**Product**
A pull stud (retention knob) for size 40 steep-taper tool holders, with coolant passing through it. It screws into the holder's small end, and the milling spindle's gripper pulls on it to seat the taper.

**Who needs it**
Machine shops that feed coolant through the spindle. The stud stays in its holder and is gripped at every tool change.

**Volume**
- 20,000 a year

**Fits the spindle (DIN 69872; heights from the holder's end face)**
- Knob 19 f7; neck 14 f7 from 12 mm upward
- Pulling face at 20 ± 0.1 mm on the knob's rim, sloping 15° toward the holder as it nears the neck
- Fingers clear a root radius up to 1.5 mm
- Ejector strikes the end face at 26 ± 0.1 mm
- Coolant arrives through a 7 mm passage, which the stud must not narrow

**Fits the holder (DIN 69871)**
- M16 × 2 tapped hole, usable to 32 mm deep
- Counterbore 17 H7, 8 mm deep, with a 0.5 mm chamfer at its mouth
- Flat end face, 23 mm across
- Tightened to 50 N m with a 19 mm open-ended spanner; more would swell the taper

**Loads and duty**
- Pull of 15 kN at every tool change; no yielding at 1.5 times that
- Speed up to 12,000 rpm; unbalance from the stud at most 5 g·mm
- Coolant at 70 bar, with no leak between stud and holder
- At least one year of daily tool changes without a crack or a dented pulling face

---

**1. What the stud has to carry**

All heights count from the holder's end face, positive toward the spindle. Three loads matter.

- Pull: 15 kN at each tool change, and 22.5 kN for the yield check.
- Preload: 50 N m on an M16 thread gives about 50 / (0.2 × 0.016) = 15.6 kN, with a usual friction factor of 0.2.
- Coolant: 70 bar on the 17 mm counterbore pushes the stud outward with at most 7 × 227 = 1.6 kN.

The spindle fixes the knob end and the holder fixes the thread and pilot. My choices are what lies between them, the seal, the steel and the reliefs that let the close faces be made.

**2. One solid stud, seated on a metal collar**

The stud is one piece, 54 mm long: 26 mm above the seat and 28 mm below, inside the 32 mm available. From the tip come thread, undercut, pilot, collar, cone, neck and knob. The 23 mm collar stops on the holder's end face, so that contact alone sets the height of the pulling face.

A 45° cone leads from the collar to the neck and ends, with its blend, at 8.5 mm. The neck reaches its ground size at 10.8 mm, below the 12 mm where the fingers begin.

**3. Sealing without disturbing the height**

A soft washer under the collar would be the simplest seal. But the pulling face is held to ±0.1 mm, and a washer that settles by a tenth uses all of that. It would also let the preload fade.

So the seal is an O-ring, 14 × 1.5 mm in NBR, in a groove on the pilot. It seals radially, and keeps sealing if the collar's contact is unloaded.

- The groove is 2 mm wide with a 14.6 mm floor. Stretching thins the cord to 1.47 mm, and the counterbore leaves 1.2 mm, so the squeeze is about 18%.
- The ring fills about 73% of the groove, which leaves room to swell.
- Fitted, the ring stands 17.5 mm across. The 0.5 mm chamfer opens the counterbore to 18 mm and leads it in.

**4. Two flats, not a hexagon**

A hexagon for the same spanner would fit within the collar, but it trims the seat all round. At 18.9 mm across flats it leaves about 41 mm² outside the seat's 18.5 mm inner edge, and the preload presses with 15,600 / 41 = 380 MPa. Two flats leave 101 mm² and 154 MPa, so the joint settles less.

The flats are 18.9 mm apart, which enters a 19 mm spanner at every tolerance. They lie opposite each other and so balance.

**5. Bore and weakest section**

The bore is 7 mm right through, equal to the passage that feeds it. It has limits of its own, 7.0 to 7.2 mm, because the general tolerance of ±0.2 mm would let it come out at 6.8 mm and narrow the flow. The sections left are:

- Neck: 115 mm², so 15 kN gives 130 MPa.
- Thread core: 103 mm².
- Undercut, 13 mm across: 94 mm², the smallest in the load path.

The undercut has to lie below the 13.43 mm thread core so that the rolling dies end clear of it. It has R0.8 at both ends to soften the change of section.

For a safe upper bound I add everything at the undercut: 22.5 + 15.6 + 1.6 = 39.7 kN, or 421 MPa. Half the tightening torque adds 63 MPa of shear, for 435 MPa combined.

**6. A hard face on a tough core**

The pulling face has 70 mm² between its blends, so 15 kN presses on it with about 215 MPa when gripped all round. It also rubs at every change and needs a hard skin.

Steel hardened right through to that level would make the thread roots brittle. The stud is therefore case-hardening steel 20MnCr5, with a case of 56 to 60 HRC, 0.5 to 0.8 mm deep. The core should yield at about 700 MPa.

Thread, undercut and bore are painted against carbon. The neck's wall is only 3.5 mm, and a 0.8 mm case from both sides would leave 1.9 mm of tough steel.

The root under the knob is R1.2, inside what the fingers clear. If the notch triples the neck's stress at 22.5 kN, it reaches 587 MPa, still below the core's yield.

**7. Reliefs for grinding**

Pilot, seat, neck, pulling face, knob rim and end face must run true to one another. They are ground in one holding between centres, so each bore mouth is a 60° centre, 8 mm across.

- Where pilot meets seat, a relief 0.8 mm wide lets the wheel's corner run free. It continues as a 3° dish into the seat, up to 18.5 mm across.
- Below the ground neck, a 14.2 mm band stays as turned, so the wheel runs out before the cone.

**8. Making it**

A forged blank would save chips: the 24 mm bar under one stud weighs about 190 g, the finished stud 70 g. But every working face would still be turned and ground, and dies would be added. At 20,000 a year, in lots of some thousands, I choose bar. This comparison is not costed.

1. Turn the thread end, with a plain blank of about 14.6 mm for the thread; drill, groove and part off.
2. Hold the stud by blank and pilot in a split stepped bush; turn knob, neck and cone, and cut the second centre. Both turnings leave 0.1 mm a side on the faces to be ground.
3. Mill the flats, open at both ends and clear of the pilot. Deburr while soft.
4. Paint, carburise, quench in oil and temper.
5. Descale, roll the thread with dies that leave a root of R0.29, and blacken; the film needs no allowance.
6. Grind the working faces bright, then oil.

The O-ring is bought.

**9. Assembly**

1. Wash bore and groove, and oil the stud.
2. Cover the thread with a thin sleeve.
3. Slide the greased ring over thread and pilot into its groove without twisting it. It stretches by about a fifth on the way.
4. Pack in rust-inhibiting paper.
5. The user cleans the holder's thread and seat, screws the stud in and tightens it to 50 N m.

**10. Check against the brief**

| Target | Verdict |
|---|---|
| 20,000 a year | To be confirmed: bar work in lots suits this number, but capacity is not worked out |
| Knob 19 f7, neck 14 f7 | Met: 18.97 ± 0.01 and 13.975 ± 0.009 mm |
| Pulling face 20 ± 0.1 mm, 15° | Met as specified, with run-out of 0.02 mm |
| Root radius up to 1.5 mm | Met: 1.2 mm |
| End face 26 ± 0.1 mm | Met as specified |
| 7 mm passage not narrowed | Met as specified: 7.0 to 7.2 mm throughout, which the rolling trial below must confirm. At 7.2 mm the undercut keeps 92 of its 94 mm², and its 435 MPa rises to 445 |
| Holder's thread, counterbore and end face | Met: M16 × 2 – 6g, 28 mm deep; pilot 6.4 mm long with 0.016 to 0.052 mm play; collar 23 mm |
| 19 mm spanner, 50 N m | Met: flats 18.8 to 19.0 mm |
| No yielding at 22.5 kN | Met by calculation for the section as a whole: 435 MPa at the undercut against about 700 |
| Unbalance at most 5 g·mm | To be tested: the pilot's play alone gives 70 g × 0.026 mm = 1.8 g·mm, and run-out of the turned faces adds to it |
| No leak at 70 bar | To be tested |
| One year of tool changes | To be tested |

Weak spots, of which I accept all but the first:

- **Fatigue in the thread.** Torque is capped by the holder. If the preload settles to an estimated 9 kN, pull and coolant unload the seat and cycle the thread core by (16.6 − 9) / 2 / 103 mm² = ±37 MPa. The handbook value for threads rolled before heat treatment is about ±46 MPa, and a cut one may endure less. So the thread is rolled after hardening, which leaves its roots in compression and gives more margin. A stud that breaks here frees the holder and its tool at up to 12,000 rpm. Before release a rolling trial must therefore show that the bore isn't squeezed below 7.0 mm, and the stud must pass a fatigue test at the settled preload.
- **A short pilot.** The groove splits it into lands of 1.9 and 1.1 mm. A gauge must read on the lands, not at mid-length.
- **Coolant through the flange.** The open bore would let it escape toward the drawbar, so this stud must not be used on such machines.

design.py (build123d, millimetres) builds the pieces and their assembly, and ends with product, the parts list, where each made piece names the folder of its shop programs. Its other words: order: each copy with the way it comes from, and how far; stands: false if it is held, hung or bolted down; mounted: what a wall, door or bench holds; part_of: the larger machine; yearly: how many are made in a year; spec: the ratings, loads, sizes and flows of such a product; tolerances: datums, sizes and fits that matter, by piece.

FILE: design.py
from math import radians, sqrt, tan

from build123d import *


# Heights count from the collar's seat, plus toward the knob.
LENGTH, TOP = 54, 26
TIP = TOP - LENGTH
PLAY, KNOB_PLAY = 0.025, 0.03  # the middle of ISO 286 f7: for neck and pilot (10 to 18), and for the knob (18 to 30)

# DIN 69872 knob, for the gripper of an SK40 spindle
KNOB_D, NECK_D = 19 - KNOB_PLAY, 14 - PLAY
PULL_Z, PULL_ANGLE, RIM_R = 20, 15, 0.4
LEAD_L, LEAD_ANGLE, LEAD_R = 2, 30, 1
ROOT_R = 1.2  # blend under the knob
BAND_D, BAND_Z, RUN_OUT = 14.2, 10.5, 0.3  # the neck's foot stays as turned, where the wheel runs out

# Collar, for the small end of a DIN 69871 SK40 holder, with flats of 19 0/-0.2 for an ISO 691 spanner
COLLAR_D, COLLAR_L, EDGE, FLATS = 23, 3.6, 0.2, 18.9
CONE_ANGLE, CONE_R = 45, 1.2

# Pilot, for the holder's 17 H7 counterbore
PILOT_D, PILOT_L, ENTRY = 17 - PLAY, 6.4, 0.4
RELIEF_W = 0.8
RELIEF_D, RELIEF_R = 16.5, 0.4  # its floor
SEAT_D, DISH_ANGLE = 18.5, 3  # it is dished into the seat up to this diameter, so that the wheel's corner runs free

# O-ring 14 x 1.5 and its groove, a static radial seal after ISO 3601
RING_ID, CORD = 14, 1.5
GROOVE_Z, GROOVE_W = -3, 2
GROOVE_D = 14.6  # squeezes the ring by 18% in the counterbore
GROOVE_R, GROOVE_EDGE = 0.4, 0.1  # floor radii against cracks, and broken edges that spare the ring

# ISO 965 M16 x 2 - 6g thread, for the holder; rolled after hardening
THREAD_D, PITCH, FLANK_ANGLE = 16, 2, 30
THREAD_PLAY = 0.12  # off crest, flanks and root: the middle of 6g on the pitch diameter
THREAD_L, THREAD_START, THREAD_LEAD_ANGLE = 17, 1, 30  # the length takes in both leads; the helix starts before the tip
UNDERCUT_D, UNDERCUT_R = 13, 0.8

# Coolant bore of form A
BORE_D = 7  # right through
CENTRE_D, CENTRE_ANGLE = 8, 60  # each mouth is a centre for grinding


def slope(angle):
    return tan(radians(angle))


VEE_H = PITCH / 2 / slope(FLANK_ANGLE)  # ISO 68-1: the crest lies H/8 under the vee's point, and the root has a radius of H/6
CREST_D, CORE_R = THREAD_D - THREAD_PLAY, VEE_H / 6
THREAD_DEPTH = 7 / 8 * VEE_H - CORE_R
CORE_D = CREST_D - 2 * THREAD_DEPTH
THREAD_LEAD = (CREST_D - UNDERCUT_D) / 2 / slope(THREAD_LEAD_ANGLE)
CONE_Z = COLLAR_L + (COLLAR_D - BAND_D) / 2 / slope(CONE_ANGLE)
ROOT_Z = PULL_Z - (KNOB_D - NECK_D) / 2 * slope(PULL_ANGLE)
DISH_Z = (SEAT_D - RELIEF_D) / 2 * slope(DISH_ANGLE)
GROOVE_LOW, GROOVE_HIGH = GROOVE_Z - GROOVE_W / 2, GROOVE_Z + GROOVE_W / 2
AXIS_Z = COLLAR_D / 2

# The outline's corners, from each end toward the collar: diameter, height, blend radius.
THREAD = [(UNDERCUT_D, TIP, 0), (CREST_D, TIP + THREAD_LEAD, 0), (CREST_D, TIP + THREAD_L - THREAD_LEAD, 0)]
UNDERCUT = [(UNDERCUT_D, TIP + THREAD_L, UNDERCUT_R), (UNDERCUT_D, -PILOT_L, UNDERCUT_R)]
PILOT = [(PILOT_D - 2 * ENTRY, -PILOT_L, 0), (PILOT_D, ENTRY - PILOT_L, 0)]
GROOVE = [(PILOT_D, GROOVE_LOW - GROOVE_EDGE, 0), (PILOT_D - 2 * GROOVE_EDGE, GROOVE_LOW, 0), (GROOVE_D, GROOVE_LOW, GROOVE_R),
          (GROOVE_D, GROOVE_HIGH, GROOVE_R), (PILOT_D - 2 * GROOVE_EDGE, GROOVE_HIGH, 0), (PILOT_D, GROOVE_HIGH + GROOVE_EDGE, 0)]
RELIEF = [(PILOT_D, -RELIEF_W, 0), (RELIEF_D, (PILOT_D - RELIEF_D) / 2 - RELIEF_W, RELIEF_R), (RELIEF_D, DISH_Z, RELIEF_R), (SEAT_D, 0, 0)]
SEAT = [(COLLAR_D - 2 * EDGE, 0, 0), (COLLAR_D, EDGE, 0)]
KNOB = [(KNOB_D - 2 * LEAD_L * slope(LEAD_ANGLE), TOP, LEAD_R), (KNOB_D, TOP - LEAD_L, 0), (KNOB_D, PULL_Z, RIM_R)]
NECK = [(NECK_D, ROOT_Z, ROOT_R), (NECK_D, BAND_Z + RUN_OUT, 0), (BAND_D, BAND_Z, 0)]
CONE = [(BAND_D, CONE_Z, CONE_R), (COLLAR_D, COLLAR_L, 0)]


def make_stud():
    corners = THREAD + UNDERCUT + PILOT + GROOVE + RELIEF + SEAT + (KNOB + NECK + CONE)[::-1]
    with BuildPart() as stud:
        # Turned outline with its seal groove and blends
        with BuildSketch(Plane.XZ) as half:
            Polygon((0, TIP), *[(d / 2, z) for d, z, _ in corners], (0, TOP), align=None)
            for d, z, blend in corners:
                if blend:
                    fillet(half.vertices().sort_by_distance((d / 2, z))[0], blend)
        revolve(axis=Axis.Z)
        # Coolant bore, with a centre in each mouth
        with Locations(Plane.XY.offset(TOP), Plane.YX.offset(-TIP)):
            CounterSinkHole(BORE_D / 2, CENTRE_D / 2, counter_sink_angle=CENTRE_ANGLE)
        # Spanner flats
        with BuildSketch(Plane.XY.offset(-RELIEF_W)):
            Circle(COLLAR_D)
            Rectangle(2 * COLLAR_D, FLATS, mode=Mode.SUBTRACT)
        extrude(amount=CONE_Z, mode=Mode.SUBTRACT)
        # Right-hand thread: one turn of the round-rooted groove, repeated at each pitch
        with BuildLine(mode=Mode.PRIVATE) as helix:
            Helix(PITCH, PITCH, CORE_D / 2)
        apex, height = CORE_D / 2 - CORE_R, CORE_R + THREAD_DEPTH + 0.1
        with BuildSketch(Plane.XZ) as vee:
            Polygon((apex, 0), *[(apex + height, side * height * slope(FLANK_ANGLE)) for side in (-1, 1)], align=None)
            fillet(vee.vertices().sort_by(Axis.X)[0], CORE_R)
        turn = sweep(path=helix.line, is_frenet=True, mode=Mode.PRIVATE)
        for i in range(THREAD_L // PITCH + 2):
            with Locations((0, 0, TIP - THREAD_START + i * PITCH)):
                add(turn, mode=Mode.SUBTRACT)
    return stud.part


def make_o_ring():
    cord = CORD * sqrt((RING_ID + CORD) / (GROOVE_D + CORD))  # thinned by its stretch onto the groove's floor
    with BuildPart() as ring:
        Torus((GROOVE_D + cord) / 2, cord / 2)
    return ring.part


if __name__ == "__main__":
    stud, o_ring = make_stud(), make_o_ring()
    lying = Location((0, 0, AXIS_Z), (0, 90, 0))
    assembly = Compound(children=[
        lying * stud,  # Stud-1
        lying * Location((0, 0, GROOVE_Z)) * o_ring,  # O-ring-1
    ])

product = {
    "name": "SK40 pull stud, DIN 69872, M16, with coolant bore",
    "yearly": 20000,
    "part_of": "SK40 tool holder of a milling machine",
    "stands": False,
    "mounted": ["Stud-1"],  # screwed into the holder with 50 N m on the flats, and thread locker if the user wants it
    "pieces": {
        # Pilot, seat, neck, pulling face, rim and end face are ground bright after blackening
        "Stud": {"folder": "stud", "material": "case-hardening steel 20MnCr5", "finish": "blackened steel",
                 "threads": [{"male": True, "d": THREAD_D, "pitch": PITCH, "class": "6g", "from": [0, 0, TIP], "to": [0, 0, TIP + THREAD_L]}]},
        "O-ring": {"bought": f"ORING {RING_ID}x{CORD}", "material": "rubber NBR", "finish": "black rubber"},
    },
    "order": [{"put": ["Stud-1"]}, {"put": ["O-ring-1"], "from": [-1, 0, 0], "travel": 30}],  # the ring is stretched by a fifth, over a sleeve on the thread
    "tolerances": {"Stud": {
        "general": "ISO 2768-mK",
        "datums": [[(SEAT_D + COLLAR_D) / 4, 0, 0], [PILOT_D / 2, 0, 1 - PILOT_L]],
        "features": [
            # Seat, flat and square to the pilot; pilot, within f7
            {"at": [(SEAT_D + COLLAR_D) / 4, 0, 0], "place": 0.01, "ra": 0.4},
            {"at": [PILOT_D / 2, 0, 1 - PILOT_L], "size": "js7", "ra": 0.4},
            # Neck and knob, within f7
            {"at": [NECK_D / 2, 0, (BAND_Z + ROOT_Z) / 2], "size": "js7", "position": 0.02, "ra": 0.4},
            {"at": [KNOB_D / 2, 0, PULL_Z + 2], "size": [-0.01, 0.01], "position": 0.02, "ra": 0.4},
            # Pulling face: height from the seat (DIN 69872), run-out to the pilot, angle in degrees; the finish holds through the root's blend
            {"at": [(KNOB_D + NECK_D) / 4, 0, (PULL_Z + ROOT_Z) / 2], "place": 0.1, "runout": 0.02, "angle": 0.25, "ra": 0.4},
            # Coolant bore, never narrower than the passage that feeds it
            {"at": [BORE_D / 2, 0, 0], "size": [0, 0.2]},
            # End face, spanner flats, the seal groove's floor and the thread's crest, within 6g
            {"at": [BORE_D / 2 + 2, 0, TOP], "place": 0.1},
            *[{"at": [0, side * FLATS / 2, COLLAR_L / 2], "place": 0.05} for side in (-1, 1)],
            {"at": [GROOVE_D / 2, 0, GROOVE_Z], "size": "h9", "ra": 1.6},
            {"at": [CREST_D / 2, 0, TIP + 4 * PITCH], "size": "js11"}]}},
    "spec": {
        "size": [LENGTH, KNOB_D, COLLAR_D],
        "grams": 70,
        "rpm": 12000,
        "mates": [["Stud-1", "SK40 pull stud", [0, 0, AXIS_Z], [1, 0, 0]], ["Stud-1", "M16"]],
        # The gripper pulls all round the pulling face; its resultant stands on the axis
        "loads": [{"on": "Stud-1", "newtons": 15000, "way": [1, 0, 0], "at": [PULL_Z, 0, AXIS_Z]}, {"in": "Stud-1", "bar": 70}],
        "flows": [{"of": "coolant", "bar": 70, "in": [TOP - 1, 0, AXIS_Z], "out": [TIP + 1, 0, AXIS_Z], "bore": BORE_D}],
    },
}
